Makers of small robots, pick-and-place axes and indexing tables need a compact AC servo motor that drives a joint or pulley directly, stops and reverses quickly, and knows its position at switch-on. Machines carry several side by side, so the body may be no wider than its flange, except on one side for cable connections. A components maker with its own lines and tooling will build 60,000 a year. It has machining, press, moulding and winding shops, and regular suppliers of forgings, castings, extrusions, sintered parts, rubber, magnets and electronics.

The motor bolts to a standard 60 mm square face: 50 h7 pilot, 3 mm high, and four M5 screws on a 70 mm circle, driven from behind. Couplings expect a 14 h6 shaft end, reaching 30 mm from the mounting face, with a 5 mm key and an M5 end thread. The drive, in a separate cabinet, handles overload and stopping. Its encoder cable brings 5 V, a 3.6 V battery and an RS-485 pair. Cables must unplug at the motor, and must not fit the wrong socket.

| Need | Target or limit |
|---|---|
| Rated output | 400 W: 1.27 N m at 3000 rpm, continuous |
| Peak torque | 3.82 N m |
| Top speed | 6000 rpm |
| Drive | 200 V three-phase, 2.8 A continuous, 8.5 A peak |
| Position | absolute, 20 bits a turn; turns counted with the supply off |
| Rotor inertia | 0.25 kg cm² at most |
| Shaft load | 245 N across, 25 mm from the flange, with 74 N along, either way |
| Bearing life at those loads, 3000 rpm | 20,000 h |
| Length behind the mounting face | 110 mm at most |
| Reach from the axis on the connection side, unplugged | 42 mm at most |
| Mass | 1.4 kg at most |
| Winding temperature | class B, 130 °C, in 40 °C air on a 250 × 250 × 6 mm aluminium plate |
| Sealing | IP65 with plugs on, shaft opening excepted |

# The design

## What the shaft and the flange ask for

Rated power is 1.27 N m × 314 rad/s = 399 W. The side load acts 30.7 mm ahead of the front bearing's middle, and the bearings stand 70.3 mm apart. The rear one therefore takes 245 × 30.7 / 70.3 = 107 N and the front one 352 N. Bending at the front bearing is 7.5 N m, or 23 MPa in a 15 mm journal.

The rest is a contest for room: 60 mm square, 110 mm long, little inertia, and heat that leaves mostly through the flange.

## Choosing the active parts

| Choice | Taken | Rival, and why it loses |
|---|---|---|
| Rotor | magnets on a steel core | Induction cage: at 5 % slip, 21 W of heat arises in the rotor, which cools poorly |
| Rotor diameter | 28.5 mm, 44 mm of core | 32 mm: even with the core shortened for the same torque, inertia reaches about 0.28 kg cm², over the limit. 25 mm: needs 1.3 times the core length, so the body reaches some 118 mm |
| Winding | one coil on each of 12 teeth | Overlapping coils: about 15 mm of end turns at each end, which takes the body to some 120 mm |
| Stator core | twelve separate teeth, wound singly | One-piece ring: a winding needle needs a lane between coils, and these stand only 0.4 mm apart over the inner part of the slot |
| Body | extruded frame between cast ends | One deep casting with its flange: the 35 mm front bearing can't pass the 29.4 mm stator bore, and 3.4 mm bolt holes 56.5 mm long need very slender core pins |
| Encoder | reflective optical disc | Resolver: falls well short of 20 bits |

Twelve slots and ten poles give 60 cogging steps a turn, 6° apart. Two magnet rows staggered by 3° cancel the main one. The air gap is 0.45 mm.

Each coil has 49 turns of 0.56 mm wire, four coils to a phase. I estimate 0.54 N m per ampere cold and 0.49 with the magnets at 100 °C. Rated torque then takes 2.6 A, or up to 2.8 A fully hot with drag, and the peak takes 8.3 A. More turns would ease the current but raise the voltage. At 6000 rpm the hot motor already generates 0.49 × 628 / √3 = 178 V of the 200 V, and the cold one 196 V, so 49 is a compromise.

At 6000 rpm a 3.08 g magnet pulls outward with 15 N. Its back offers about 132 mm² of bond, so the stress is 0.12 MPa; glass tape holds it as well.

## Getting 65 W out

Copper loss is about 3 × 2.7² × 1.58 Ω × 1.4 = 48 W, and I expect about 65 W in all. A 38 mm core with 57 turns of 0.53 mm wire gives the same torque, but has 1.84 Ω, 56 W of copper loss and about 70 W in all. On a bare plate its winding reaches 127 to 130 °C and its hot spot 133 °C, 3 K too much. At 65 W that rise of 87 to 90 K shrinks by 65/70 to 81 to 84 K, and the longer way to the flange adds about 1 K. In 40 °C air this makes 122 to 125 °C, and up to 128 °C at the hot spot. At the full 2.8 A, copper loss is 52 W and the hot spot reaches about 133 °C.

The stator is shrunk into the frame with 0.09 mm of interference. At 100 °C the aluminium outgrows it by 55 × 11×10⁻⁶ × 80 = 0.05 mm, so it stays tight. The mean hoop stress is 0.09/55 × 69 GPa = 113 MPa. The 2.5 mm flats see more, so their stress must be worked out against the yield of about 170 MPa, and bore growth needs measuring on the first frames.

Resin fills both ends of the winding and carries heat to the frame. Non-contact bearing seals avoid the drag of rubbing lips.

## Bearings that keep the encoder still

The rear bearing, a 6000, is fixed beside the encoder. The front one, a 6202, slides in its seat, because frame and shaft grow by different amounts. A wave washer pushes it rearward with 87 N. A 74 N pull on the shaft still leaves 13 N holding the rear bearing against its retainer; a 74 N push puts 161 N on it.

With that push and C3 clearance, the 6000 sees 0.46 × 107 + 1.4 × 161 = 275 N. At 4.55 kN capacity that is about 25,000 h at 3000 rpm. The 6202, at 352 N and 7.65 kN, reaches about 57,000 h.

## Reading 20 bits

The 28 mm disc is read across 1.6 mm. Bonding it to within 0.003 mm of the axis leaves 0.003/11 rad, about one minute of arc. That is far coarser than the step of 1.2 seconds of arc, so a run against a master encoder is to store a correction on the board, whose controller, memory and RS-485 driver aren't in the model yet. A magnet on the axis drives a battery-fed turn counter, and a steel cup shields the counter from stray fields.

## Holding five body pieces together

Four M3 bolts run from the rear bracket to the flange, beside the corner channels that admit the M5 mounting screws. The 107 N at the rear bearing bends the flange joint with 7.1 N m. Tipping about the joint's edge, that adds about 72 N to the worst bolt, and the 161 N of thrust adds 40 N to each. Peak torque needs about 210 N of clamp from each, at a friction of 0.15. A dowel in each joint, off every symmetry line, lets the pieces meet one way only.

| Pieces | Material | Process, and what it asks |
|---|---|---|
| Frame | 6063-T6 | extruded: constant section, then bored |
| Flange, terminal housing, bracket, cover | A380 | die-cast: draft, even walls, stock on machined faces |
| Laminations | M400-50A, 0.5 mm | progressive die, interlocked and bonded |
| Tooth and terminal insulators | PPS-GF40 | moulded; the rear ones round two pins |
| Shaft | C45 | turned, milled, ground in one holding |
| Balance rings | brass C260 | blanked; milled at balancing |
| Retainer | stainless 304 | blanked |
| Encoder hub | 6061-T6 | turned |
| Board support | PBT-GF30 | moulded |
| Shield | DC01 | drawn, zinc plated |
| Tie bolts | 23MnB4 | headed, rolled, hardened |
| Ring board, encoder board | FR4 | etched, drilled, routed |

The same body in cast iron would add about 0.5 kg and miss the mass limit. Bearings, magnets, wire, liners, disc, sensors, receptacles, seals and screws are bought.

## Plugs and leads

Two receptacles stand on one side. Their shrouds measure 6.2 × 17.4 and 8.6 × 11.4 mm, so neither plug enters the other. The earth contact is 1 mm longer than the phases and makes first. Phase leads run round the rear bearing's boss from a ring board that joins the coils. Seven signal leads have a loop that lets the cover lift off.

## Closing the motor, and opening it again

1. Wind the teeth, close them into a ring, weld it and solder on the ring board.
2. Warm the frame to 150 °C, drop the stator in and pour the resin.
3. Fit the terminal housing, then the bracket with its bearing.
4. Carry the balanced rotor in from the front between two centres, since the magnets pull sideways.
5. Fit flange and tie bolts, then hub, disc, board and cover.

For service, four screws free the cover. A new encoder board needs its correction and zero stored again.

## Check against the brief

| Target | Verdict |
|---|---|
| 400 W, 1.27 N m continuous | To be tested: up to 2.8 A hot, all that the drive gives |
| 3.82 N m peak | To be tested: 8.3 of 8.5 A |
| 6000 rpm | To be tested: 178 V leaves little torque, and 196 V cold next to none; the drive must weaken the field, which the buyer has yet to confirm |
| Position | To be tested: 20-bit sensor, battery-fed turn counter; the board's other chips are still to be drawn |
| Inertia | Met: core ½πρLr⁴ = 0.08, magnets 62 g × (12.6 mm)² = 0.10, the rest about 0.05 (shaft ends 0.02, rings and encoder 0.03); 0.23 of 0.25 kg cm² |
| Shaft load | To be tested: 23 MPa, even tripled by a notch, is ample for C45, which endures some 250, but the preload exceeds the pull by only 13 N, and by about 9 N once the frame has outgrown the shaft; the washer's force tolerance must be worked out |
| Bearing life | To be tested: 25,000 h of fatigue life, but grease life when hot is unproven |
| Length | Met: 104.5 of 110 mm |
| Width, connection side | Met: body 60 mm wide like the flange; 37.5 of 42 mm from the axis |
| Mass | Met: stator 0.54, rotor 0.31, frame and castings 0.32, the rest 0.11; 1.3 of 1.4 kg |
| Class B | Not met at 2.8 A: hot spot about 133 °C. At 2.7 A, by the estimate 122 to 125 °C on a bare plate, hot spot 3 K more, so up to 128 °C |
| IP65 | To be tested: O-rings squeezed by 25 %, gaskets by 20 % |
| Mounting face, shaft, plugs | Met: pilot 50 h7 × 3, four holes on 70, shaft 14 h6 × 30, 5 mm key, M5 thread; unlike shrouds |
| 60,000 a year | Not shown: the processes suit it, but capacity for 720,000 coils a year must be worked out |

The weakest point is heat. On a bare plate the estimate leaves the hot spot only 2 K below 130 °C at 2.7 A, and 3 K above it at 2.8 A. The core must grow, with fewer turns of thicker wire; 5.5 mm of length is left for it, but only 0.02 kg cm² of inertia. The winding has no sensor, so the drive must work out overload. The shaft opening has only a 0.25 mm gap and no oil seal, so this motor doesn't suit a wet gearbox.

Before release, the hottest wire must stay within 130 °C in a test on the plate.

design.py (build123d, millimetres) builds the pieces and their assembly, and ends with product, the parts list, where each made piece names the folder of its shop programs. Its other words: bodies: what moves as one, the first standing still; joins: how the copies of a body hold; joints: a tree, each at 0 in the pose drawn; cables: drawn only; order: each copy with the way it comes from, and how far; show: about six seconds of the product at work; stands: false if it is held, hung or bolted down; mounted: what a wall, door or bench holds; carries: the load of its use; yearly: how many are made in a year; spec: the ratings, loads, sizes and flows of such a product; drives: what moves each axis; tools: tool points with their payload; tolerances: datums, sizes and fits that matter, by piece. Part 1 of 2:

FILE: design.py
"""AC servo motor: 400 W, 1.27 N m at 3000 rpm, 200 V class, 60 mm flange, 20-bit absolute encoder.

Pieces are built with z along the shaft, pointing from the mounting face to the rear, and x toward the receptacles.
Names that end in _Z are depths behind the mounting face. Turned profiles are lists of (radius, z).
"""
import functools
import math

from build123d import *


# Mounting face: 60 mm servo flange, pilot 50 h7, four M5 bolts on a 70 circle
SQUARE = 60
CORNER_CUT = 3.5
EAR_T = 6
PILOT_D, PILOT_H = 50, 3
MOUNT_PCD, MOUNT_D = 70, 5.5

# Body: five pieces in a row, with a channel along each corner
FLANGE_L, FRAME_L, HOUSING_L, BRACKET_L, COVER_L = 10, 56.5, 9.5, 5, 23.5
FRAME_Z = FLANGE_L
HOUSING_Z = FRAME_Z + FRAME_L
BRACKET_Z = HOUSING_Z + HOUSING_L
COVER_Z = BRACKET_Z + BRACKET_L
CHANNEL, CHANNEL_R, EDGE_R = 20, 4.75, 1.5  # a channel's walls from the middle, its root radius, its edges
CHANNEL_FILLET = 0.8
COVER_CHANNEL, COVER_EDGE_R, COVER_END_R = 19, 2.2, 1.5
DRAFT, CORE_DRAFT, PIN_DRAFT = 1, 3, 2.5
STOCK = 0.4  # on cast faces that are machined
CAST_R, ROOT_R = 1, 0.5  # inside corners of castings
LEAD_IN = 0.4
FAR = 45  # a radius beyond every corner

# Tie bolts and cover screws, one of each beside every channel
TIE_AT, TIE_D, TIE_HOLE = (26.3, 16), 3, 3.4
TIE_L, TIE_THREAD, TIE_TAPPED = 73, 12, 6.5
TIE_HEAD_D, TIE_HEAD_H, TIE_HEAD_R, TIE_SOCKET, TIE_SOCKET_DEPTH = 5.5, 3, 1, 2.5, 1.5
TIE_SEAT, TIE_NOTCH = 1.5, (23, 12.6)  # the bracket under a head, and the inner corner of its notch
COVER_SCREW_AT, COVER_SCREW_L = (26.3, -15), 20
COVER_SEAT, COVER_NOTCH = 16.5, (22.9, -11)
NOTCH_R = 3
SCREW_D, SCREW_HOLE = 2.5, 2.9
PAN_HEADS = {2: (4, 1.6), 2.5: (5, 2.1), 3: (5.6, 2.4)}  # ISO 7045: thread, head diameter and height
PITCH = {2: 0.4, 2.5: 0.45, 3: 0.5, 5: 0.8}

# Spigots and their O-rings
SPIGOT_D, SPIGOT_L, SPIGOT_PLAY = 54, 3.5, 0.03
CORD, GROOVE_AT, GROOVE_W, GROOVE_DEPTH = 1, 1, 1.4, 0.75
SHORT_SPIGOT_D, SHORT_SPIGOT_L = 52, 2.5
SEAL_D, FRAME_SEAL_D = 52, 53

# Dowels: one in each joint, all on one line, so that the five pieces go together one way only
DOWEL_AT, DOWEL_D, DOWEL_L, DOWEL_OUT, DOWEL_HOLE = (-27.8, -10.3), 2, 8, 2.5, 2.1
DOWEL_PILOT, DOWEL_DEPTH, DOWEL_BORED = 1.8, 3.5, 7  # the drill before the reamer; depth of a sliding and of a pressed hole

# Stator: twelve segments
SLOTS = 12
STATOR_D, STATOR_BORE = 55, 29.4
SHRINK_FIT = 0.09  # a frame at 100 C outgrows the stator by 0.05
SHEET_T, SHEETS = 0.5, 88
STACK_L = SHEETS * SHEET_T
STACK_Z = 17
TOOTH_W, SHOE_W, SHOE_ROOT, SHOE_ANGLE, YOKE_AT = 4.6, 5.6, 15.5, 60, 24.2
TONGUE_AT, TONGUE_R, TONGUE_PLAY, WELD_NICK = 26.3, 0.45, 0.02, 0.25
STACK_HOLE_AT, STACK_HOLE, CLIP_L = 25.75, (1.5, 1.2), 2  # the insulators are gated on the ends of their pegs, which are no thinner than their feet
INTERLOCK_AT, INTERLOCK_D, INTERLOCK_H = (25.7, 3.2), 1, 0.25
WELD_SHEETS = (12, 33, 54, 75)
LINER_T, LINER_LAP, LINER_LEG, LINER_FLAP = 0.19, 2, 1.5, 8.8  # it stands LINER_LAP beyond both ends of the stack
LEDGE_H, BRIDGE_H, BRIDGE_R, INNER_WALL_H, OUTER_WALL_H, OUTER_WALL_W = LINER_LAP + 0.2, 2.5, 0.3, 4.4, 6, 9
FOOT_T, FOOT_W, FOOT_R, WALL_DRAFT = 1, 8, 26.7, 0.6  # the foot's back is round, and passes the frame's shoulder
INSULATOR_IN, INSULATOR_OUT = 14.85, 25.1  # radii
COIL_IN, COIL_OUT, COIL_GAP = 15.7, 24, 0.2
WIRE_D, ENAMELLED_D, LAYERS = 0.56, 0.63, (13, 12, 12, 8, 4)  # IEC 60317 grade 2 at its thickest; turns in each layer, from the tooth up
POST_IN, POST_W, POST_FOOT = 13.1, 6.4, 0.8
COIL_PIN_AT, COIL_PIN_D, COIL_PIN_L, COIL_PIN_FOOT, PIN_WAIST_D = (14.3, 1.9), 0.8, 5.8, 1.6, 0.6
RING_BOARD_D, RING_BOARD_BORE, RING_BOARD_T, RING_NOTCH_D = 49.5, 18.6, 1, 2
RING_BOARD_Z = STACK_Z + STACK_L + OUTER_WALL_H
RING_PIN_HOLE, RING_LEAD_HOLE = 1.1, 1.4
PHASE_PAD_R, PHASE_PADS = 21.2, {"U": 195, "V": 255, "W": 285}
POTTING_FOOT, FRONT_POTTING_H, FRONT_POTTING_STEP = 1.6, 6.5, 5.4
REAR_POTTING_H, REAR_POTTING_D, REAR_POTTING_BORE = 8.2, 50.8, 17  # 1.2 of resin over the board, 0.8 over the pins' tips

# Rotor: ten poles in two staggered rows
POLES, STAGGER = 10, 3
CORE_D, CORE_BORE, RIB_W, RIB_H = 22.2, 15, 0.8, 0.4
TABS, TAB_W, TAB_AT, CORE_KEYWAY_W, CORE_KEYWAY_AT = 2, 2.9, 6.7, 3, 6.6  # opposite each other, for balance
CORE_INTERLOCKS, CORE_INTERLOCK_R = 4, 9.3
MAGNET_T, MAGNET_EDGE_T, MAGNET_ARC, MAGNET_L, BOND = 3, 2.3, 31, 21.9, 0.05
WRAP_T = 0.1
END_RING_D, END_RING_T = 24.6, 2

# Bearings (bore, outside, width, inner ring's outside)
FRONT_BEARING, REAR_BEARING = (15, 35, 11, 21.4), (10, 26, 8, 15.1)
BEARING_FIT, SLIDING_SEAT, BONDED_SEAT = 0.002, 0.02, 0.02  # journals j5, for bearings with C3 clearance
BEARING_NIP = 0.2  # the rear outer ring stands so far out of its seat, and the retainer bears on it alone
FRONT_WALL_T, SHAFT_GAP = 1.5, 0.25
SHIM_BORE, SHIM_T = 25, 0.5  # picked from 0.2 to 0.8 to set the wave washer's height
WAVE_OD, WAVE_ID, WAVE_T, WAVE_HIGH, WAVE_FREE = 34.3, 26.7, 0.38, 1.2, 2.5  # 87 N holds the rear bearing on its retainer against the rated thrust
SHIM_Z = FRONT_WALL_T - PILOT_H
FRONT_BEARING_Z = SHIM_Z + SHIM_T + WAVE_HIGH
FRONT_BOSS_L = 10
POCKETS, POCKET_R, POCKET_W, POCKET_ARC, POCKET_FLOOR = 6, 22.3, 4.8, 42, 0.5
FLANGE_RECESS_R = 25.25
BRACKET_FLOOR, BRACKET_WEB_T, BRACKET_RIM_R = 3.8, 3, 24.2
REAR_BOSS_D, REAR_LIP_T, REAR_LIP_D = 30, 1.5, 22
SUPPORT_Z = BRACKET_Z + BRACKET_FLOOR
ENCODER_Z = SUPPORT_Z + BEARING_NIP
REAR_BEARING_Z = ENCODER_Z - REAR_BEARING[2]
SCREW_BOSS_D, SCREW_BOSS_H = 6, 2.5
RETAINER_T, RETAINER_BORE, RETAINER_D, RETAINER_EAR_D = 1.2, 22, 29, 6.6
RETAINER_SCREW_R, RETAINER_SCREW_ANGLE, RETAINER_SCREW_L = 16.7, 30, 6

# Shaft: 14 h6 with a DIN 6885 key and an M5 end thread
SHAFT_D, SHAFT_OUT, TIP_CHAMFER = 14, 30, 0.7
SHOULDER_OUT, SHOULDER_CONE = PILOT_H + 1, 0.5  # it stops a coupling's hub clear of the pilot
KEY_W, KEY_L, KEY_DEPTH, KEY_ANGLE = 5, 14, 3, 170
KEY_SEAT_W = KEY_W - 0.03  # P9
END_THREAD_D, END_THREAD_L = 5, 8
COLLAR_D, NECK_D, STUB_D, SHAFT_END_Z = 19, 13, 8, 84
SLIP_FIT, HUB_FIT, RELIEF_W, RELIEF_DEPTH = 0.03, 0.02, 1.2, 0.2
HUB_SCREW_D, HUB_SCREW_L, HUB_THREAD_L = 3, 8, 7.5

# Encoder
HUB_NOSE_D, HUB_NOSE_L, HUB_FLANGE_D, HUB_FLANGE_T, HUB_L, HUB_BORE_L, HUB_SCREW_HOLE = 13, 4.5, 20, 3, 9, 4.2, 3.4
HUB_WEB_T, HUB_COUNTERBORE, BUTTON_HEAD = 1.5, 7.5, (5.7, 1.65, 2)  # ISO 7380 M3: head diameter, height and socket
DISC_D, DISC_BORE, DISC_T, DISC_PLAY = 28, 14, 1, 0.3  # the play is the room to centre its track in
TURN_MAGNET_D, TURN_MAGNET_T, TURN_MAGNET_SEAT = 10, 1.5, 10.1
SUPPORT_D, SUPPORT_WALL, SUPPORT_H, SUPPORT_RIM_H, SUPPORT_BOSS_D = 44.4, 1.9, 11.2, 1.2, 5.8
SUPPORT_PLAY, PEG_AT, PEG_D, PEG_L, PEG_HOLE = 0.2, (-21, 0), 1.4, 1.5, 1.6
SUPPORT_PARTING = 2.5  # its parting line and gate lie above the bracket's recess and below the shield
BOARD_D, BOARD_T, BOARD_HOLE = 41.6, 1, 2.7
BOARD_SCREW_R, BOARD_SCREW_ANGLE, BOARD_SCREW_L = 17.8, 90, 16
BOARD_KEY_ANGLE, BOARD_KEY_D, BOARD_NOTCH_D = 30, 1.4, 1.6
BOARD_Z = SUPPORT_Z + SUPPORT_H
OPTIC_AT, OPTIC_SIZE, COUNTER_SIZE = (11, 0), (6, 5, 0.9), (3, 3, 0.9)
SOCKET_AT, SOCKET_SIZE, SOCKET_FLOOR, PLUG_SIZE, PLUG_PITCH = (-13, 0), (2.9, 9, 4.25), 1.3, (1.8, 7.8, 5), 1
PLUG_FIT, PLUG_GRIP, LOOP_AT, LOOP_DROP = 0.05, (2.8, 8, 2), (2, 8), 4
COVER_WALL, COVER_ROOM_R, SHIELD_PEG_PLAY, SHIELD_PEG_H = 2, 26.7, 0.3, 1.5
SHIELD_D, SHIELD_H, SHIELD_T, SHIELD_R, SHIELD_HOLE, SHIELD_FLAT = 47, 16, 0.5, 2.5, 8, 3
SHIELD_WINDOW_D, SHIELD_WINDOW_AT, SHIELD_WINDOW_ANGLE = 11, 9, 45

# Receptacles, earth and leads
PAD_X, PAD_W, COVER_PAD_L = 31, 29, 15.8
POWER_AT, SIGNAL_AT = 4.75, 11  # behind the front faces of housing and cover
WINDOW_W, WINDOW_L, WINDOW_FLOOR = 4.2, 15.6, 22.5
RECEPTACLE_SCREW_Y, RECEPTACLE_SCREW_D, RECEPTACLE_SCREW_L, RECEPTACLE_TAPPED = 11, 2, 6, 4.2
PLATE_FROM, PLATE_TO, PLATE_W, PLATE_T = -10, 4.4, 27, 2.5
GASKET_GROOVE, GASKET_W, GASKET_T, GASKET_SEAT = 1.3, 0.8, 1, 0.8
# The power plug is too long for the signal shroud, and the signal plug too wide for the power shroud
POWER_SHROUD, SIGNAL_SHROUD, SHROUD_WALL, SHROUD_H, SHROUD_RIB = (6.2, 17.4), (8.6, 11.4), 1, 6.5, 1.5
POWER_RIB_AT, POWER_PLUG_SCREWS = (2.1, 3.8), [(-7, -6), (-7, 6)]
SIGNAL_RIB_AT, SIGNAL_PLUG_SCREWS = (-3.3, -2), [(-7.2, -3), (-7.2, 3)]
POWER_NOSE_L, SIGNAL_NOSE_L = 5.5, 3
POWER_PLACES, POWER_PITCH, POWER_CONTACT_D = {"PE": 1.5, "U": 0.5, "V": -0.5, "W": -1.5}, 3.8, 1  # 2.8 of creepage between the pins
PHASE_CONTACT_H, EARTH_CONTACT_H = 5.2, 6.2  # earth makes first and breaks last
BARREL_D, BARREL_BORE, BARREL_TOP, POWER_TAIL, CAVITY_D = 1.9, 1.4, 1, 2.5, 2.1  # each crimp barrel ends 3 deep in a cavity of its own
SIGNALS, SIGNAL_PITCH, SIGNAL_ROWS = ("5V", "0V", "BAT+", "BAT-", "PS", "/PS", "FG"), 2, 2
SIGNAL_CONTACT_D, SIGNAL_TAIL, SIGNAL_CONTACT_H = 0.6, 4.5, 5.8
HOUSING_ROOM_R, HOUSING_MOUTH_R = 25.2, 25.6
EARTH_R, EARTH_ANGLE, EARTH_LUG_D, EARTH_LUG_AT, EARTH_LUG_T = 21, 70, 7, 3, 3.7
EARTH_SCREW_D, EARTH_SCREW_L, TAG_ANGLE, TAG_T, TAG_RING, TAG_HOLE, TAG_W, TAG_L, TAG_EYE = 3, 4, -40, 0.3, 5.5, 3.2, 3, 12, 1.4
POWER_LEAD_D, SIGNAL_LEAD_D = 1.3, 0.7


def polar(radius, angle):
    return radius * math.cos(math.radians(angle)), radius * math.sin(math.radians(angle))


def around(point, count):
    """A point, repeated evenly round the axis."""
    radius, angle = math.hypot(*point), math.degrees(math.atan2(point[1], point[0]))
    return [polar(radius, angle + 360 * k / count) for k in range(count)]


def slope(angle):
    return math.tan(math.radians(angle))


TIE_BOLTS = around(TIE_AT, 4)
COVER_SCREWS = around(COVER_SCREW_AT, 4)
MOUNT_HOLES = around(polar(MOUNT_PCD / 2, 45), 4)
RETAINER_SCREWS = around(polar(RETAINER_SCREW_R, RETAINER_SCREW_ANGLE), 3)
BOARD_SCREWS = around(polar(BOARD_SCREW_R, BOARD_SCREW_ANGLE), 3)
EARTH_AT = polar(EARTH_R, EARTH_ANGLE)
COIL_PINS = [(COIL_PIN_AT[0], side * COIL_PIN_AT[1]) for side in (-1, 1)]
STATOR_INTERLOCKS = [(INTERLOCK_AT[0], side * INTERLOCK_AT[1]) for side in (-1, 1)]
ROTOR_INTERLOCKS = around(polar(CORE_INTERLOCK_R, 45), CORE_INTERLOCKS)
POWER_CONTACTS = {name: place * POWER_PITCH for name, place in POWER_PLACES.items()}
SIGNAL_PLACES = [k - (len(SIGNALS) - 1) / 2 for k in range(len(SIGNALS))]
SIGNAL_CONTACTS = [((k % 2 - 0.5) * SIGNAL_ROWS, -place * SIGNAL_PITCH / 2) for k, place in enumerate(SIGNAL_PLACES)]
HALF_SLOT = 180 / SLOTS
BOTTOM = (Align.CENTER, Align.CENTER, Align.MIN)
OVER = Rot(180, 0, 0)


def section(points):
    """Half a section through the axis, to revolve."""
    return Plane.XZ * Face(Wire.make_polygon([(r, z, 0) for r, z in points]))


def cut_away(profile, z):
    """The section of what a tool takes off between a profile and the level z."""
    return section([*profile, (profile[-1][0], z), (profile[0][0], z)])


def tapered(sketch, start, end, angle):
    """A sketch at the level start, drawn to the level end and narrowing on the way."""
    base = Plane((0, 0, start), z_dir=(0, 0, end - start))
    prisms = [Solid.extrude(Pos(0, 0, start) * face, (0, 0, end - start)) for face in sketch.faces()]
    return [prism.draft(prism.faces().sort_by(Axis.Z)[1:-1], base, angle) for prism in prisms]


def core_pins(points, small_d, tip, root):
    """Cast holes, small_d across at the level tip and widening toward the level root."""
    large = small_d / 2 + abs(root - tip) * slope(PIN_DRAFT)
    pin = Solid.revolve(section([(0, tip), (small_d / 2, tip), (large, root), (0, root)]), 360, Axis.Z)
    return [Pos(*point) * pin for point in points]


def circles_at(part, *levels):
    """The edges that run right round the axis at those levels."""
    return [e for e in part.edges().filter_by(GeomType.CIRCLE) if e.is_closed and any((e.arc_center - Vector(0, 0, z)).length < 0.01 for z in levels)]


def tap_drill(d):
    return round(d - PITCH[d], 2)


def tapped_hole(d, depth):
    """The section of a blind tapped hole that runs from z = 0 toward -z, with the drill's point."""
    core, drilled = tap_drill(d) / 2, depth + 2 * PITCH[d]
    return section([(0, 0), (d / 2, 0), (d / 2, -depth), (core, -depth), (core, -drilled), (0, -drilled - core * slope(20))])


def dowel_hole(face, way, pressed=False):
    """A blind hole that runs from a joint face toward way (1 or -1): reamed where the dowel is pressed in, drilled where it slides."""
    r, depth = (DOWEL_D / 2, DOWEL_BORED) if pressed else (DOWEL_HOLE / 2, DOWEL_DEPTH)
    steps = [(0, 0), (r, 0), (r, depth), (0, depth + r * slope(31))]
    return Pos(*DOWEL_AT) * Solid.revolve(section([(x, face + way * z) for x, z in steps]), 360, Axis.Z)


def spigot(d, face, way, length=SPIGOT_L):
    """The profile of a joint face and its spigot, which stands toward way (1 or -1)."""
    r = (d - SPIGOT_PLAY) / 2
    return [(FAR, face), (r, face), (r, face + way * (length - LEAD_IN)), (r - LEAD_IN, face + way * length), (d / 2 - 4, face + way * length)]


def seal_groove(d, face, way):
    """The section of a spigot's O-ring groove."""
    near, far = face + way * GROOVE_AT, face + way * (GROOVE_AT + GROOVE_W)
    return section([(d / 2 - GROOVE_DEPTH, near), (d / 2, near), (d / 2, far), (d / 2 - GROOVE_DEPTH, far)])


def corner_cuts(corner, radius):
    """Four openings that run out through the body's corners, each from its rounded inner corner."""
    x, y = corner
    with BuildSketch() as cuts:
        with PolarLocations(0, 4), Locations((x + 8, y + math.copysign(8, y))):
            RectangleRounded(16, 16, radius)
    return cuts.sketch


def body_outline(screw_side=CHANNEL, edge_r=EDGE_R):
    with BuildSketch() as outline:
        Rectangle(SQUARE, SQUARE)
        add(corner_cuts((screw_side, CHANNEL), CHANNEL_R), mode=Mode.SUBTRACT)
        fillet([v for v in outline.vertices() if max(abs(v.X), abs(v.Y)) > SQUARE / 2 - 0.01], edge_r)
    return outline.sketch


def pad_outline():
    """The raised pad under a receptacle, as cast."""
    top = PAD_X + 2 * STOCK
    with BuildSketch() as pad:
        Polygon((top - 3, -PAD_W / 2 - 1.5), (top, -PAD_W / 2), (top, PAD_W / 2), (top - 3, PAD_W / 2 + 1.5), align=None)
    return pad.sketch


def pad_plane(z):
    """A receptacle's seat: its x runs along the motor, its z points outward."""
    return Plane((PAD_X, 0, z), x_dir=(0, 0, 1), z_dir=(1, 0, 0))


def pad_cuts(z):
    """What the mill takes off a pad: its face, the window and two M2 holes."""
    with BuildPart() as cuts:
        with Locations(pad_plane(z)):
            Box(SQUARE, SQUARE, 2, align=BOTTOM)
        with BuildSketch(pad_plane(z)):
            SlotOverall(WINDOW_L, WINDOW_W, rotation=90)
        extrude(amount=WINDOW_FLOOR - PAD_X)
        hole = revolve(tapped_hole(RECEPTACLE_SCREW_D, RECEPTACLE_TAPPED), Axis.Z, mode=Mode.PRIVATE)
        with Locations(pad_plane(z)), GridLocations(0, 2 * RECEPTACLE_SCREW_Y, 1, 2):
            add(hole)
    return cuts.part


# ---------------------------------------------------------------- Housing

FRONT_SEAT_R, SHAFT_HOLE_R = (FRONT_BEARING[1] + SLIDING_SEAT) / 2, FRONT_BEARING[0] / 2 + SHAFT_GAP
FLANGE_FACE = [(FAR, 0), (PILOT_D / 2, 0), (PILOT_D / 2, LEAD_IN - PILOT_H), (PILOT_D / 2 - LEAD_IN, -PILOT_H), (6, -PILOT_H)]
FLANGE_SPIGOT = spigot(SPIGOT_D, FLANGE_L, 1)
FLANGE_BORE = [(FRONT_SEAT_R + LEAD_IN, FRONT_BOSS_L), (FRONT_SEAT_R, FRONT_BOSS_L - LEAD_IN), (FRONT_SEAT_R, SHIM_Z), (SHAFT_HOLE_R, SHIM_Z), (SHAFT_HOLE_R, -PILOT_H - 1)]


@functools.cache
def flange_casting():
    back, tip, front = FLANGE_L + STOCK, FLANGE_L + SPIGOT_L + STOCK, -PILOT_H - STOCK
    with BuildSketch() as square:
        Rectangle(SQUARE, SQUARE)
        chamfer(square.vertices(), CORNER_CUT)
        fillet(square.vertices(), EDGE_R)
    with BuildSketch() as pockets:
        for k in range(POCKETS):
            SlotArc(Edge.make_circle(POCKET_R, start_angle=0, end_angle=POCKET_ARC), POCKET_W, rotation=360 * k / POCKETS)
    with BuildPart() as casting:
        add(tapered(square.sketch, -STOCK, back, DRAFT))
        for channel in tapered(corner_cuts((CHANNEL - 0.1, CHANNEL - 0.1), CHANNEL_R), back, EAR_T, DRAFT):
            add(channel.fillet(ROOT_R, channel.edges().group_by(Axis.Z)[0]), mode=Mode.SUBTRACT)
        rims = [e for e in casting.edges() if EAR_T - 0.01 < e.center().Z < back - 0.01 and math.hypot(e.center().X, e.center().Y) > MOUNT_PCD / 2
                and (max(abs(e.center().X), abs(e.center().Y)) > SQUARE / 2 - 0.3 or min(abs(e.center().X), abs(e.center().Y)) > SQUARE / 2 - CORNER_CUT - 0.5)]
        fillet(rims, CHANNEL_FILLET)
        # pilot, and the spigot for the frame
        revolve(section([(0, -STOCK), (PILOT_D / 2 + STOCK + 0.1, -STOCK), (PILOT_D / 2 + STOCK - 0.1, front), (0, front)]), Axis.Z)
        revolve(section([(0, back), (SPIGOT_D / 2 + STOCK + 0.1, back), (SPIGOT_D / 2 + STOCK - 0.1, tip), (0, tip)]), Axis.Z)
        # recess for the end turns, cored bearing seat, shaft hole and the pockets between the ribs
        revolve(section([(0, FRONT_BOSS_L), (FLANGE_RECESS_R, FRONT_BOSS_L), (FLANGE_RECESS_R + 0.2, tip), (0, tip)]), Axis.Z, mode=Mode.SUBTRACT)
        revolve(section([(0, front), (SHAFT_HOLE_R - 0.5, front), (SHAFT_HOLE_R - 0.3, SHIM_Z + STOCK), (FRONT_SEAT_R - 0.8, SHIM_Z + STOCK), (FRONT_SEAT_R - 0.25, FRONT_BOSS_L), (0, FRONT_BOSS_L)]), Axis.Z, mode=Mode.SUBTRACT)
        fillet(circles_at(casting, SHIM_Z + STOCK, -STOCK, back, FRONT_BOSS_L), ROOT_R)
        for pocket in tapered(pockets.sketch, FRONT_BOSS_L, POCKET_FLOOR, CORE_DRAFT):
            add(pocket.fillet(CAST_R, pocket.edges().group_by(Axis.Z)[0]), mode=Mode.SUBTRACT)
        add(core_pins(MOUNT_HOLES, MOUNT_D - 1, -STOCK, EAR_T), mode=Mode.SUBTRACT)
    return casting.part


def make_front_flange():
    with BuildPart() as flange:
        add(flange_casting())
        revolve(cut_away(FLANGE_FACE, -2 * PILOT_H), Axis.Z, mode=Mode.SUBTRACT)
        revolve(cut_away(FLANGE_SPIGOT, 2 * FLANGE_L), Axis.Z, mode=Mode.SUBTRACT)
        revolve(seal_groove(SPIGOT_D, FLANGE_L, 1), Axis.Z, mode=Mode.SUBTRACT)
        revolve(section([(0, FRONT_BOSS_L), *FLANGE_BORE, (0, -PILOT_H - 1)]), Axis.Z, mode=Mode.SUBTRACT)
        with Locations(*MOUNT_HOLES):
            Hole(MOUNT_D / 2)
        hole = revolve(tapped_hole(TIE_D, TIE_TAPPED), Axis.Z, mode=Mode.PRIVATE)
        with Locations((0, 0, FLANGE_L)), Locations(*TIE_BOLTS):
            add(hole, mode=Mode.SUBTRACT)
        add(dowel_hole(FLANGE_L, -1), mode=Mode.SUBTRACT)
    return flange.part


STATOR_STOP = STACK_Z - FRAME_Z
FRAME_BORE = [(STATOR_D / 2 + LEAD_IN, FRAME_L), (STATOR_D / 2, FRAME_L - 2 * LEAD_IN), (STATOR_D / 2, STATOR_STOP), (SPIGOT_D / 2, STATOR_STOP), (SPIGOT_D / 2, 2 * LEAD_IN), (SPIGOT_D / 2 + LEAD_IN, 0)]


def frame_section():
    with BuildSketch() as profile:
        add(body_outline())
        Circle(SPIGOT_D / 2 - STOCK, mode=Mode.SUBTRACT)
        with Locations(*TIE_BOLTS, *COVER_SCREWS):  # the second four keep the walls even
            Circle(TIE_HOLE / 2, mode=Mode.SUBTRACT)
    return profile.sketch


def make_frame():
    with BuildPart() as frame:
        extrude(frame_section(), amount=FRAME_L)
        revolve(section([(0, FRAME_L), *FRAME_BORE, (0, 0)]), Axis.Z, mode=Mode.SUBTRACT)
        add([dowel_hole(0, 1, pressed=True), dowel_hole(FRAME_L, -1, pressed=True)], mode=Mode.SUBTRACT)
    return frame.part


REBATE_R, REBATE_FLOOR, HOUSING_SEAT_FLOOR = SEAL_D / 2 + GROOVE_W, HOUSING_L - GROOVE_DEPTH, HOUSING_L - SHORT_SPIGOT_L - 0.2
HOUSING_SPIGOT = spigot(STATOR_D, 0, -1)
HOUSING_BORE = [(REBATE_R, HOUSING_L), (REBATE_R, REBATE_FLOOR), (SHORT_SPIGOT_D / 2, REBATE_FLOOR), (SHORT_SPIGOT_D / 2, HOUSING_SEAT_FLOOR), (HOUSING_ROOM_R - 0.5, HOUSING_SEAT_FLOOR)]


@functools.cache
def housing_casting():
    back, tip = HOUSING_L + STOCK, -SPIGOT_L - STOCK
    with BuildSketch() as lug:
        SlotCenterPoint(polar(EARTH_R + 2, EARTH_ANGLE), EARTH_AT, EARTH_LUG_D)
    with BuildPart() as casting:
        add(tapered(body_outline(), -STOCK, back, DRAFT))
        add(tapered(pad_outline(), -STOCK, back, DRAFT))
        # spigot, and the room for the leads, which widens both ways from the earth lug
        revolve(section([(0, -STOCK), (STATOR_D / 2 + STOCK + 0.1, -STOCK), (STATOR_D / 2 + STOCK - 0.1, tip), (0, tip)]), Axis.Z)
        revolve(section([(0, tip), (HOUSING_MOUTH_R + 0.35, tip), (HOUSING_MOUTH_R, EARTH_LUG_AT), (HOUSING_ROOM_R, EARTH_LUG_AT), (HOUSING_ROOM_R + 0.5, back), (0, back)]), Axis.Z, mode=Mode.SUBTRACT)
        fillet(circles_at(casting, -STOCK), ROOT_R)
        add(tapered(lug.sketch, EARTH_LUG_AT, EARTH_LUG_AT + EARTH_LUG_T, CORE_DRAFT))
        add(core_pins(TIE_BOLTS + COVER_SCREWS, TIE_HOLE, -STOCK, back), mode=Mode.SUBTRACT)
    return casting.part


def make_terminal_housing():
    with BuildPart() as housing:
        add(housing_casting())
        revolve(cut_away(HOUSING_SPIGOT, -2 * SPIGOT_L), Axis.Z, mode=Mode.SUBTRACT)
        revolve(seal_groove(STATOR_D, 0, -1), Axis.Z, mode=Mode.SUBTRACT)
        revolve(cut_away([(FAR, HOUSING_L), *HOUSING_BORE], 2 * HOUSING_L), Axis.Z, mode=Mode.SUBTRACT)
        add(pad_cuts(POWER_AT), mode=Mode.SUBTRACT)
        with Locations(EARTH_AT):
            Hole(EARTH_SCREW_D / 2)
        with Locations(DOWEL_AT):
            Hole(DOWEL_HOLE / 2)
    return housing.part


REAR_SEAT_R, REAR_SEAT_FLOOR = (REAR_BEARING[1] + BONDED_SEAT) / 2, REAR_BEARING_Z - BRACKET_Z
REAR_BOSS_END, BRACKET_WEB = REAR_SEAT_FLOOR - REAR_LIP_T, BRACKET_FLOOR - BRACKET_WEB_T
BRACKET_FRONT = spigot(SHORT_SPIGOT_D, 0, -1, SHORT_SPIGOT_L)
BRACKET_REAR = spigot(SPIGOT_D, BRACKET_L, 1)
BRACKET_BORE = [(SUPPORT_D / 2 + LEAD_IN, BRACKET_L), (SUPPORT_D / 2, BRACKET_L - LEAD_IN), (SUPPORT_D / 2, BRACKET_FLOOR), (REAR_SEAT_R + LEAD_IN, BRACKET_FLOOR), (REAR_SEAT_R, BRACKET_FLOOR - LEAD_IN),
                (REAR_SEAT_R, REAR_SEAT_FLOOR), (REAR_LIP_D / 2, REAR_SEAT_FLOOR), (REAR_LIP_D / 2, REAR_BOSS_END - 0.5)]


@functools.cache
def bracket_casting():
    back, rear_tip, front_tip = BRACKET_L + STOCK, BRACKET_L + SPIGOT_L + STOCK, -SHORT_SPIGOT_L - STOCK
    root, top = SCREW_BOSS_D / 2, BRACKET_WEB - SCREW_BOSS_H
    boss = section([(0, top), (root - SCREW_BOSS_H * slope(2 * CORE_DRAFT), top), (root, BRACKET_WEB), (root + CAST_R, BRACKET_WEB), (0, BRACKET_FLOOR)])
    boss = Solid.revolve(boss.fillet_2d(ROOT_R, [boss.vertices().sort_by_distance((root, 0, BRACKET_WEB))[0]]), 360, Axis.Z)
    with BuildPart() as casting:
        add(tapered(body_outline(), -STOCK, back, 2 * DRAFT))
        add(tapered(corner_cuts(TIE_NOTCH, NOTCH_R), back, TIE_SEAT, 2 * DRAFT), mode=Mode.SUBTRACT)
        # the dished middle: two spigots, the web and the bearing boss
        Cylinder(BRACKET_RIM_R + 1, 4 * BRACKET_L, mode=Mode.SUBTRACT)
        dish = section([
            (SHORT_SPIGOT_D / 2 + STOCK + 0.1, -STOCK), (SHORT_SPIGOT_D / 2 + STOCK - 0.1, front_tip), (BRACKET_RIM_R + 0.25, front_tip), (BRACKET_RIM_R, BRACKET_WEB),
            (REAR_BOSS_D / 2 + 0.35, BRACKET_WEB), (REAR_BOSS_D / 2, REAR_BOSS_END), (REAR_LIP_D / 2 - 0.5, REAR_BOSS_END), (REAR_LIP_D / 2 - 0.3, REAR_SEAT_FLOOR + STOCK),
            (REAR_SEAT_R - 0.7, REAR_SEAT_FLOOR + STOCK), (REAR_SEAT_R - 0.25, BRACKET_FLOOR + STOCK), (SUPPORT_D / 2 - STOCK, BRACKET_FLOOR + STOCK), (SUPPORT_D / 2 - 0.3, BRACKET_L),
            (BRACKET_RIM_R, BRACKET_L), (BRACKET_RIM_R + 0.3, rear_tip), (SPIGOT_D / 2 + STOCK - 0.1, rear_tip), (SPIGOT_D / 2 + STOCK, back), (SHORT_SPIGOT_D / 2, back)])
        roots = [v for v in dish.vertices() if abs(v.Z - BRACKET_WEB) < 0.01 or abs(v.Z - BRACKET_L) + abs(v.X - BRACKET_RIM_R) < 0.01]
        revolve(dish.fillet_2d(CAST_R, roots), Axis.Z)
        fillet(circles_at(casting, REAR_SEAT_FLOOR + STOCK, -STOCK), ROOT_R)
        with Locations(*RETAINER_SCREWS, *BOARD_SCREWS):
            add(boss)
        add(core_pins(TIE_BOLTS, TIE_HOLE, -STOCK, TIE_SEAT), mode=Mode.SUBTRACT)
    return casting.part


def make_rear_bracket():
    with BuildPart() as bracket:
        add(bracket_casting())
        revolve(cut_away(BRACKET_FRONT, -2 * BRACKET_L), Axis.Z, mode=Mode.SUBTRACT)
        revolve(cut_away(BRACKET_REAR, 2 * BRACKET_L), Axis.Z, mode=Mode.SUBTRACT)
        revolve(seal_groove(SPIGOT_D, BRACKET_L, 1), Axis.Z, mode=Mode.SUBTRACT)
        revolve(section([(0, BRACKET_L), *BRACKET_BORE, (0, BRACKET_BORE[-1][1])]), Axis.Z, mode=Mode.SUBTRACT)
        with Locations(*COVER_SCREWS, *RETAINER_SCREWS, *BOARD_SCREWS):
            Hole(SCREW_D / 2)
        with Locations(PEG_AT):
            Hole(PEG_HOLE / 2)
        with Locations(DOWEL_AT):
            Hole(DOWEL_D / 2)
    return bracket.part


COVER_CEILING = COVER_L - COVER_WALL
COVER_BORE = [(SPIGOT_D / 2 + LEAD_IN, 0), (SPIGOT_D / 2, 2 * LEAD_IN), (SPIGOT_D / 2, SPIGOT_L + 0.5), (COVER_ROOM_R - 1, SPIGOT_L + 0.5)]


def shield_peg(play, angle):
    """A round with a flat toward the angle; it turns the shield's window to the receptacle."""
    with BuildSketch() as peg:
        Circle((SHIELD_HOLE - play) / 2)
        with PolarLocations(SHIELD_FLAT - play / 2, 1, angle):
            Rectangle(SHIELD_HOLE, SHIELD_HOLE, align=(Align.MIN, Align.CENTER), mode=Mode.SUBTRACT)
        fillet(peg.vertices().filter_by(lambda v: v.X * polar(1, angle)[0] + v.Y * polar(1, angle)[1] > SHIELD_FLAT - play), CAST_R)
    return peg.sketch


@functools.cache
def cover_casting():
    with BuildPart() as room:
        add(tapered(Face(Wire.make_circle(COVER_ROOM_R)), -STOCK, COVER_CEILING, 2 * DRAFT))
        fillet(room.edges().sort_by(Axis.Z)[-1], CAST_R)
        backing = corner_cuts((COVER_NOTCH[0] - COVER_WALL, COVER_NOTCH[1] + COVER_WALL), NOTCH_R + COVER_WALL)
        add(tapered(backing, COVER_L, COVER_SEAT - COVER_WALL, CORE_DRAFT), mode=Mode.SUBTRACT)
        add(tapered(shield_peg(SHIELD_PEG_PLAY, 0), COVER_CEILING, COVER_CEILING - SHIELD_PEG_H, 3 * CORE_DRAFT), mode=Mode.SUBTRACT)
    with BuildPart() as casting:
        add(tapered(body_outline(COVER_CHANNEL, COVER_EDGE_R), -STOCK, COVER_L, DRAFT))
        fillet(casting.edges().group_by(Axis.Z)[-1], COVER_END_R)
        add(tapered(pad_outline(), -STOCK, COVER_PAD_L, DRAFT))
        for notch in tapered(corner_cuts(COVER_NOTCH, NOTCH_R), COVER_L, COVER_SEAT, 2 * DRAFT):
            add(notch.fillet(ROOT_R, notch.edges().group_by(Axis.Z)[0]), mode=Mode.SUBTRACT)
        add(room.part, mode=Mode.SUBTRACT)
        add(core_pins(COVER_SCREWS, SCREW_HOLE - 0.2, COVER_SEAT, -STOCK), mode=Mode.SUBTRACT)
        for pin in core_pins(TIE_BOLTS, SCREW_HOLE, COVER_SEAT - 5, -STOCK):  # cores the other lobes
            add(pin.fillet(CAST_R, [pin.edges().sort_by(Axis.Z)[-1]]), mode=Mode.SUBTRACT)
    return casting.part


def make_encoder_cover():
    with BuildPart() as cover:
        add(cover_casting())
        revolve(cut_away([(FAR, 0), *COVER_BORE], -SPIGOT_L), Axis.Z, mode=Mode.SUBTRACT)
        add(pad_cuts(SIGNAL_AT), mode=Mode.SUBTRACT)
        add(dowel_hole(0, 1), mode=Mode.SUBTRACT)
    return cover.part


def make_tie_bolt():
    with BuildPart() as bolt:
        Cylinder(TIE_HEAD_D / 2, TIE_HEAD_H, align=BOTTOM)
        fillet(bolt.edges().sort_by(Axis.Z)[-1], TIE_HEAD_R)
        with Locations((0, 0, -TIE_L)):
            Cylinder(TIE_D / 2, TIE_L, align=BOTTOM)
        chamfer(bolt.edges().sort_by(Axis.Z)[0], LEAD_IN)
        with BuildSketch(Plane.XY.offset(TIE_HEAD_H)):
            RegularPolygon(TIE_SOCKET / 2, 6, major_radius=False)
        extrude(amount=-TIE_SOCKET_DEPTH, mode=Mode.SUBTRACT)
    return bolt.part


# ---------------------------------------------------------------- Stator

def mirrored(points):
    """A closed outline from its half at +y."""
    return [(x, -y) for x, y in points] + points[::-1]


def tooth_outline():
    """Shoe, tooth and the inner side of the yoke, running out past the bore and the rim."""
    tip = SHOE_ROOT - (SHOE_W - TOOTH_W) / 2 / slope(SHOE_ANGLE)
    return mirrored([(STATOR_BORE / 2 - 1, SHOE_W / 2), (tip, SHOE_W / 2), (SHOE_ROOT, TOOTH_W / 2), (YOKE_AT, TOOTH_W / 2),
                     (YOKE_AT, YOKE_AT * slope(HALF_SLOT)), (SQUARE / 2, SQUARE / 2 * slope(HALF_SLOT))])


def interlocked(outline, places):
    """A sheet with half-sheared pegs, which the die presses into the pits of the next one."""
    with BuildPart() as lamination:
        extrude(outline, amount=SHEET_T)
        with Locations(*places):
            Cylinder(INTERLOCK_D / 2, INTERLOCK_H, align=BOTTOM, mode=Mode.SUBTRACT)
            with Locations((0, 0, SHEET_T)):
                Cylinder(INTERLOCK_D / 2, INTERLOCK_H, align=BOTTOM)
    return lamination.part


def pierced(outline, places):
    """The sheet that ends a pack has holes in place of pegs, so that the packs part in the die."""
    with BuildPart() as lamination:
        extrude(outline, amount=SHEET_T)
        with Locations(*places):
            Hole(INTERLOCK_D / 2)
    return lamination.part


def stator_outline():
    with BuildSketch() as outline:
        Polygon(*tooth_outline(), align=None)
        Circle((STATOR_D + SHRINK_FIT) / 2, mode=Mode.INTERSECT)
        Circle(STATOR_BORE / 2, mode=Mode.SUBTRACT)
        chamfer(outline.vertices().group_by(Axis.X)[-1], WELD_NICK)  # keeps the weld spots under the rim
        fillet([v for v in outline.vertices() if abs(abs(v.Y) - TOOTH_W / 2) < 0.01], SHEET_T / 2)
        with Locations(polar(TONGUE_AT, HALF_SLOT)):
            Circle(TONGUE_R)
        with Locations(polar(TONGUE_AT, -HALF_SLOT)):
            Circle(TONGUE_R + TONGUE_PLAY, mode=Mode.SUBTRACT)
        with Locations((STACK_HOLE_AT, 0)):  # for the insulators' pegs
            SlotOverall(*STACK_HOLE, mode=Mode.SUBTRACT)
    return outline.sketch


def make_stator_lamination():
    return interlocked(stator_outline(), STATOR_INTERLOCKS)


def make_stator_end_lamination():
    return pierced(stator_outline(), STATOR_INTERLOCKS)


def slot_side(x, gap):
    """From the middle of the tooth, at x, to a line that keeps gap from the middle of the slot."""
    return x * slope(HALF_SLOT) - gap / math.cos(math.radians(HALF_SLOT))


TURNS = sum(LAYERS)
COIL_SIDE = TOOTH_W / 2 + LINER_T  # from the middle of the tooth to the first layer of wire
COIL_BUILD = ENAMELLED_D * (1 + (len(LAYERS) - 1) * math.sin(math.radians(60)))  # each layer lies in the grooves of the last
COIL_FULL = COIL_IN + (COIL_SIDE + COIL_BUILD - slot_side(COIL_IN, COIL_GAP)) / slope(HALF_SLOT)  # from here outward all layers have room


def make_slot_liner():
    """Film along the shoe, the tooth and the yoke. Its flap is folded over the wound coil, and parts it from the next phase."""
    side, corner = TOOTH_W / 2, Vector(YOKE_AT, slot_side(YOKE_AT, COIL_GAP - LINER_T))
    with BuildPart() as liner:
        with BuildSketch():
            with BuildLine():
                FilletPolyline(Vector(SHOE_ROOT, side) + polar(LINER_LEG, 180 - SHOE_ANGLE), (SHOE_ROOT, side), (YOKE_AT, side), corner, corner - polar(LINER_FLAP, HALF_SLOT), radius=1.5 * LINER_T)
                offset(amount=LINER_T, side=Side.LEFT)
            make_face()
        extrude(amount=STACK_L + 2 * LINER_LAP)
    return liner.part


@functools.cache
def make_tooth_insulator():
    """It is pegged onto an end of the tooth at z = 0, and carries the tooth's outline on between the liners' ends.
    Above them, two walls step in to hold the end turns on the bridge."""
    with BuildSketch() as plinth:
        Polygon(*tooth_outline(), align=None)
        Circle(INSULATOR_OUT, mode=Mode.INTERSECT)
        Circle(INSULATOR_IN, mode=Mode.SUBTRACT)
        Rectangle(SQUARE, OUTER_WALL_W, mode=Mode.INTERSECT)
    with BuildSketch() as inner_wall:
        Polygon(*mirrored([(x, slot_side(x, COIL_GAP)) for x in (STATOR_BORE / 2 - 1, COIL_IN)]), align=None)
        Circle(INSULATOR_IN, mode=Mode.SUBTRACT)
    with BuildSketch() as outer_wall:
        Circle(INSULATOR_OUT)
        with Locations((COIL_OUT, 0)):
            Rectangle(SQUARE, OUTER_WALL_W, align=(Align.MIN, Align.CENTER), mode=Mode.INTERSECT)
    with BuildSketch() as foot:
        Circle(FOOT_R)
        with Locations((YOKE_AT, 0)):
            Rectangle(SQUARE, FOOT_W, align=(Align.MIN, Align.CENTER), mode=Mode.INTERSECT)
    with BuildSketch() as peg, Locations((STACK_HOLE_AT, 0)):
        SlotOverall(*STACK_HOLE)
    with BuildPart() as insulator:
        with Locations((SHOE_ROOT, 0)):
            Box(YOKE_AT - SHOE_ROOT, TOOTH_W, BRIDGE_H, align=(Align.MIN, Align.CENTER, Align.MIN))
        fillet(insulator.edges().filter_by(Axis.X).group_by(Axis.Z)[-1], BRIDGE_R)
        extrude(plinth.sketch, amount=LEDGE_H, dir=(0, 0, 1))
        extrude(foot.sketch, amount=FOOT_T, dir=(0, 0, 1))
        add(tapered(inner_wall.sketch, LEDGE_H, INNER_WALL_H, WALL_DRAFT))
        add(tapered(outer_wall.sketch, LEDGE_H, OUTER_WALL_H, WALL_DRAFT))
        add(tapered(peg.sketch, 0, -CLIP_L, 2))
    return insulator.part


@functools.cache
def make_coil_pin():
    """Its waist keys it in the plastic."""
    r, waist = COIL_PIN_D / 2, PIN_WAIST_D / 2
    with BuildPart() as pin:
        revolve(section([(0, 0), (r, 0), (r, COIL_PIN_D), (waist, COIL_PIN_D + 0.1), (waist, 2 * COIL_PIN_D - 0.1), (r, 2 * COIL_PIN_D), (r, COIL_PIN_L), (0, COIL_PIN_L)]), Axis.Z)
        chamfer(pin.edges().filter_by(GeomType.CIRCLE).sort_by(Axis.Z)[-1], r / 2)
    return pin.part


@functools.cache
def terminal_blank():
    """The rear insulator, with a post that stands in over the rotor's end."""
    with BuildPart() as blank:
        add(make_tooth_insulator())
        with Locations((POST_IN, 0, POST_FOOT)):
            Box(INSULATOR_IN + 0.05 - POST_IN, POST_W, INNER_WALL_H - POST_FOOT, align=(Align.MIN, Align.CENTER, Align.MIN))
    return blank.part


def make_terminal_insulator():
    """It is moulded round its two pins, with 0.8 of plastic on every side of them."""
    pin = make_coil_pin()
    with BuildPart() as insulator:
        add(terminal_blank())
        with Locations((0, 0, COIL_PIN_FOOT)), Locations(*COIL_PINS):
            add(pin, mode=Mode.SUBTRACT)
    return insulator.part


@functools.cache
def make_coil():
    """The turns, as their outline: more layers lie toward the yoke. Both ends are wrapped round the pins. z = 0 is the middle of the stack."""
    length, corner, wrap_z = STACK_L + 2 * BRIDGE_H, BRIDGE_H - LINER_LAP, STACK_L / 2 + INNER_WALL_H + 0.1
    with BuildPart() as coil:
        for x in (COIL_IN, COIL_FULL, COIL_OUT):
            build = min(slot_side(x, COIL_GAP) - COIL_SIDE, COIL_BUILD)
            with BuildSketch(Plane.YZ.offset(x)):
                RectangleRounded(2 * (COIL_SIDE + build), length + 2 * build, corner + build)
        loft(ruled=True)
        with BuildSketch(Plane.YZ.offset(COIL_IN)):
            RectangleRounded(2 * COIL_SIDE, length, corner)
        extrude(amount=COIL_OUT - COIL_IN, mode=Mode.SUBTRACT)
        with Locations(*COIL_PINS):
            with Locations((0, 0, wrap_z)):
                Cylinder(COIL_PIN_D / 2 + WIRE_D, 2 * WIRE_D, align=BOTTOM)
            with Locations(Location((0, 0, wrap_z + WIRE_D), (0, 100, 0))):
                Cylinder(WIRE_D / 2, (COIL_OUT - COIL_IN) * 0.7, align=BOTTOM)
            with Locations((0, 0, wrap_z)):
                Cylinder(COIL_PIN_D / 2, 2 * WIRE_D, align=BOTTOM, mode=Mode.SUBTRACT)
    return coil.part


def ring_board_outline():
    """The notch clocks the stator on the mandrel that takes it into the frame."""
    with BuildSketch() as outline:
        Circle(RING_BOARD_D / 2)
        Circle(RING_BOARD_BORE / 2, mode=Mode.SUBTRACT)
        with Locations(polar(RING_BOARD_D / 2, HALF_SLOT)):
            Circle(RING_NOTCH_D / 2, mode=Mode.SUBTRACT)
    return outline.sketch


LEAD_PADS = [polar(PHASE_PAD_R, angle) for angle in PHASE_PADS.values()]


def make_connection_board():
    with BuildPart() as board:
        with BuildSketch():
            add(ring_board_outline())
            with PolarLocations(0, SLOTS), Locations(*COIL_PINS):
                Circle(RING_PIN_HOLE / 2, mode=Mode.SUBTRACT)
            with Locations(*LEAD_PADS):
                Circle(RING_LEAD_HOLE / 2, mode=Mode.SUBTRACT)
        extrude(amount=RING_BOARD_T)
    return board.part


def potting(frame_bore, outside, crown, insulator, coil):
    """Resin round the end turns, from the stack's end face at z = 0; its foot bonds to the frame. crown: its profile from the outside in."""
    with BuildPart() as resin:
        revolve(section([(crown[-1][0], 0), (frame_bore / 2, 0), (frame_bore / 2, POTTING_FOOT), (outside, POTTING_FOOT), *crown]), Axis.Z)
        with BuildSketch():  # what lies among the liners is left out
            RegularPolygon(YOKE_AT, SLOTS, major_radius=False, rotation=HALF_SLOT)
        extrude(amount=LEDGE_H, mode=Mode.SUBTRACT)
        with PolarLocations(0, SLOTS):
            add(insulator, mode=Mode.SUBTRACT)
            add(Pos(0, 0, -STACK_L / 2) * coil, mode=Mode.SUBTRACT)
    return resin.part


def make_front_potting():
    """It steps back from the front bearing, and its mouth leads the rotor in."""
    inside, outside, step = INSULATOR_IN + 0.1, INSULATOR_OUT - 0.1, FRONT_SEAT_R + 0.5
    crown = [(outside, FRONT_POTTING_H), (step + 1, FRONT_POTTING_H), (step, FRONT_POTTING_STEP), (inside + LEAD_IN, FRONT_POTTING_STEP), (inside, FRONT_POTTING_STEP - 2 * LEAD_IN)]
    return potting(SPIGOT_D, outside, crown, make_tooth_insulator(), OVER * make_coil())


def make_rear_potting():
    """It buries the connection board with all its joints; only the three insulated leads come out."""
    inside, outside, floor = REAR_POTTING_BORE / 2, REAR_POTTING_D / 2, END_RING_T + 1
    crown = [(outside, REAR_POTTING_H), (inside, REAR_POTTING_H), (inside, OUTER_WALL_H - 1), (END_RING_D / 2, floor), (COIL_PIN_AT[0], floor)]
    poured, pin = potting(STATOR_D, outside, crown, terminal_blank(), make_coil()), make_coil_pin()
    with BuildPart() as resin:
        add(poured)
        extrude(Pos(0, 0, OUTER_WALL_H) * ring_board_outline(), amount=RING_BOARD_T, mode=Mode.SUBTRACT)
        with Locations((0, 0, COIL_PIN_FOOT)), PolarLocations(0, SLOTS), Locations(*COIL_PINS):
            add(pin, mode=Mode.SUBTRACT)
        with Locations((0, 0, OUTER_WALL_H)), Locations(*LEAD_PADS):
            Cylinder(RING_LEAD_HOLE / 2, REAR_POTTING_H, align=BOTTOM, mode=Mode.SUBTRACT)
    return resin.part


# ---------------------------------------------------------------- Rotor

FRONT_JOURNAL_R, REAR_JOURNAL_R = (FRONT_BEARING[0] + BEARING_FIT) / 2, (REAR_BEARING[0] + BEARING_FIT) / 2
CORE_SEAT_R, STUB_R = (CORE_BORE - SLIP_FIT) / 2, (STUB_D + HUB_FIT) / 2

COLLAR_Z, CORE_Z, STUB_Z = FRONT_BEARING_Z + FRONT_BEARING[2], STACK_Z - END_RING_T, ENCODER_Z - 0.2
RELIEFS = [(FRONT_JOURNAL_R - RELIEF_DEPTH, COLLAR_Z - RELIEF_W), (REAR_JOURNAL_R - RELIEF_DEPTH, REAR_BEARING_Z)]  # radius and front edge


def shaft_front(stock=0.0):
    """From the tip to the collar, with stock on what is ground."""
    tip, journal = SHAFT_D / 2 + stock, FRONT_JOURNAL_R + stock
    return [(tip - TIP_CHAMFER - stock, -SHAFT_OUT), (tip, TIP_CHAMFER + stock - SHAFT_OUT), (tip, -SHOULDER_OUT - SHOULDER_CONE), (journal, -SHOULDER_OUT), (journal, COLLAR_Z), (COLLAR_D / 2, COLLAR_Z), (COLLAR_D / 2, CORE_Z)]


def shaft_rear(stock=0.0):
    """From the encoder end to the collar, with stock on what is ground."""
    stub, journal, core_end = STUB_R + stock, REAR_JOURNAL_R + stock, STACK_Z + STACK_L + END_RING_T + 0.5
    return [(STUB_R - LEAD_IN, SHAFT_END_Z), (stub, SHAFT_END_Z - LEAD_IN - stock), (stub, STUB_Z), (REAR_JOURNAL_R - LEAD_IN, STUB_Z), (journal, STUB_Z - LEAD_IN - stock), (journal, REAR_BEARING_Z),
            (NECK_D / 2, REAR_BEARING_Z), (NECK_D / 2, core_end + 1), (CORE_SEAT_R, core_end), (CORE_SEAT_R, CORE_Z)]


def make_shaft():
    with BuildPart() as shaft:
        revolve(section([(0, -SHAFT_OUT), *shaft_front(), *shaft_rear()[::-1], (0, SHAFT_END_Z)]), Axis.Z)
        for r, z in RELIEFS:
            revolve(section([(r, z), (r + 1, z), (r + 1, z + RELIEF_W), (r, z + RELIEF_W)]), Axis.Z, mode=Mode.SUBTRACT)
        # the key's seat is open at the tip
        with BuildSketch(Plane.YZ.offset(SHAFT_D / 2 - KEY_DEPTH)), Locations((0, -SHAFT_OUT)):
            SlotOverall(2 * KEY_L, KEY_SEAT_W, rotation=90)
        extrude(amount=KEY_W, mode=Mode.SUBTRACT)
        # keyways for the core's tabs
        with BuildSketch(Plane.YZ.offset(CORE_KEYWAY_AT)), Locations((0, (CORE_Z + REAR_BEARING_Z) / 2)):
            SlotCenterToCenter(REAR_BEARING_Z - CORE_Z, CORE_KEYWAY_W, rotation=90)
        keyway = extrude(amount=KEY_W, mode=Mode.PRIVATE)
        with PolarLocations(0, TABS):
            add(keyway, mode=Mode.SUBTRACT)
        end_hole = revolve(tapped_hole(END_THREAD_D, END_THREAD_L), Axis.Z, mode=Mode.PRIVATE)
        hub_hole = revolve(tapped_hole(HUB_SCREW_D, HUB_THREAD_L), Axis.Z, mode=Mode.PRIVATE)
        add([Location((0, 0, -SHAFT_OUT), (180, 0, 0)) * end_hole, Pos(0, 0, SHAFT_END_Z) * hub_hole], mode=Mode.SUBTRACT)
    return shaft.part


def make_key():
    """One round end, and a square one at z = 0; it stands on x = 0."""
    with BuildPart() as key:
        with BuildSketch(Plane.YZ):
            SlotOverall(2 * KEY_L, KEY_W, rotation=90)
            Rectangle(KEY_W, KEY_L, align=(Align.CENTER, Align.MIN), mode=Mode.INTERSECT)
        extrude(amount=KEY_W)
        chamfer(key.edges().group_by(Axis.X)[-1], 0.3)
    return key.part


def rotor_outline():
    """The ribs lie half the stagger off the tabs, so that a pack turned over carries the second row."""
    with BuildSketch() as bore:
        Circle(CORE_BORE / 2)
        with PolarLocations(TAB_AT, TABS):
            Rectangle(2, TAB_W, align=(Align.MIN, Align.CENTER), mode=Mode.SUBTRACT)
        fillet(bore.vertices().filter_by_position(Axis.Y, -TAB_W, TAB_W), SHEET_T / 2)
    with BuildSketch() as outline:
        Circle(CORE_D / 2)
        with PolarLocations(CORE_D / 2, POLES, 180 / POLES + STAGGER / 2):
            Rectangle(2 * RIB_H, RIB_W)
        add(bore.sketch, mode=Mode.SUBTRACT)
    return outline.sketch


def make_rotor_lamination():
    return interlocked(rotor_outline(), ROTOR_INTERLOCKS)


def make_rotor_end_lamination():
    return pierced(rotor_outline(), ROTOR_INTERLOCKS)


MAGNET_IN = CORE_D / 2 + BOND
MAGNET_CROWN, MAGNET_EDGE = MAGNET_IN + MAGNET_T, polar(MAGNET_IN + MAGNET_EDGE_T, MAGNET_ARC / 2)
CROWN_R = ((MAGNET_CROWN - MAGNET_EDGE[0]) ** 2 + MAGNET_EDGE[1] ** 2) / (2 * (MAGNET_CROWN - MAGNET_EDGE[0]))


def make_magnet():
    """Thick in the middle and thinner at the edges, for a sinusoidal back EMF."""
    (x, y), (u, v) = polar(MAGNET_IN, MAGNET_ARC / 2), MAGNET_EDGE
    with BuildPart() as magnet:
        with BuildSketch():
            with BuildLine():
                ThreePointArc((x, -y), (MAGNET_IN, 0), (x, y))
                Line((x, y), (u, v))
                ThreePointArc((u, v), (MAGNET_CROWN, 0), (u, -v))
                Line((u, -v), (x, -y))
            make_face()
        extrude(amount=MAGNET_L)
    return magnet.part


def make_magnet_wrap():
    """Tape drawn taut from crown to crown."""
    with BuildPart() as wrap:
        with BuildSketch():
            for more, mode in ((WRAP_T, Mode.ADD), (0, Mode.SUBTRACT)):
                with BuildSketch(mode=mode):
                    RegularPolygon(MAGNET_CROWN - CROWN_R, POLES)
                    offset(amount=CROWN_R + more)
        extrude(amount=MAGNET_L)
    return wrap.part


def make_balance_ring():
    """It closes an end of the core. With a half key in the shaft, the balancing machine mills its rim from the side, clear of collar and magnets:
    1.6 wide from its free face, 1.8 deep, over a quarter turn at most."""
    return ring(CORE_BORE, END_RING_D, END_RING_T)  # that cut differs from rotor to rotor and is left out


# ---------------------------------------------------------------- Bearings

def ring(bore, outside, height, edge=0.0):
    with BuildPart() as part:
        Cylinder(outside / 2, height, align=BOTTOM)
        Hole(bore / 2)
        if edge:
            chamfer(part.edges().filter_by(GeomType.CIRCLE), edge)
    return part.part


def make_inner_ring(bearing):
    bore, _, width, inner = bearing
    return ring(bore, inner, width, 0.3)


def make_outer_ring(bearing):
    """With its two seals, which lie a little deeper than the ring's faces."""
    _, outside, width, inner = bearing
    lip, land, edge = inner / 2 + 0.25, outside * 0.41, outside / 2
    with BuildPart() as outer:
        revolve(section([(lip, 0.3), (land, 0.3), (land, 0), (edge - 0.3, 0), (edge, 0.3), (edge, width - 0.3), (edge - 0.3, width), (land, width), (land, width - 0.3), (lip, width - 0.3)]), Axis.Z)
    return outer.part


def make_shim():
    return ring(SHIM_BORE, FRONT_BEARING[1] - 0.1, SHIM_T)


def wave(radius):
    rise = (WAVE_HIGH - WAVE_T) / 2
    return Edge.make_spline([(*polar(radius, a), rise + rise * math.cos(math.radians(3 * a))) for a in range(0, 360, 10)], periodic=True)


def make_wave_washer():
    """At its working height; free it stands WAVE_FREE high."""
    with BuildPart() as washer:
        extrude(Face.make_surface_from_curves(wave(WAVE_ID / 2), wave(WAVE_OD / 2)), amount=WAVE_T, dir=(0, 0, 1))
    return washer.part


def make_bearing_retainer():
    with BuildPart() as retainer:
        with BuildSketch() as outline:
            Circle(RETAINER_D / 2)
            with Locations(*RETAINER_SCREWS):
                Circle(RETAINER_EAR_D / 2)
            fillet([v for v in outline.vertices() if min(math.dist((v.X, v.Y), p) for p in RETAINER_SCREWS) < RETAINER_EAR_D and math.hypot(v.X, v.Y) < RETAINER_D / 2 + 0.01], 2)
            Circle(RETAINER_BORE / 2, mode=Mode.SUBTRACT)
            with Locations(*RETAINER_SCREWS):
                Circle(SCREW_HOLE / 2, mode=Mode.SUBTRACT)
        extrude(amount=RETAINER_T)
    return retainer.part
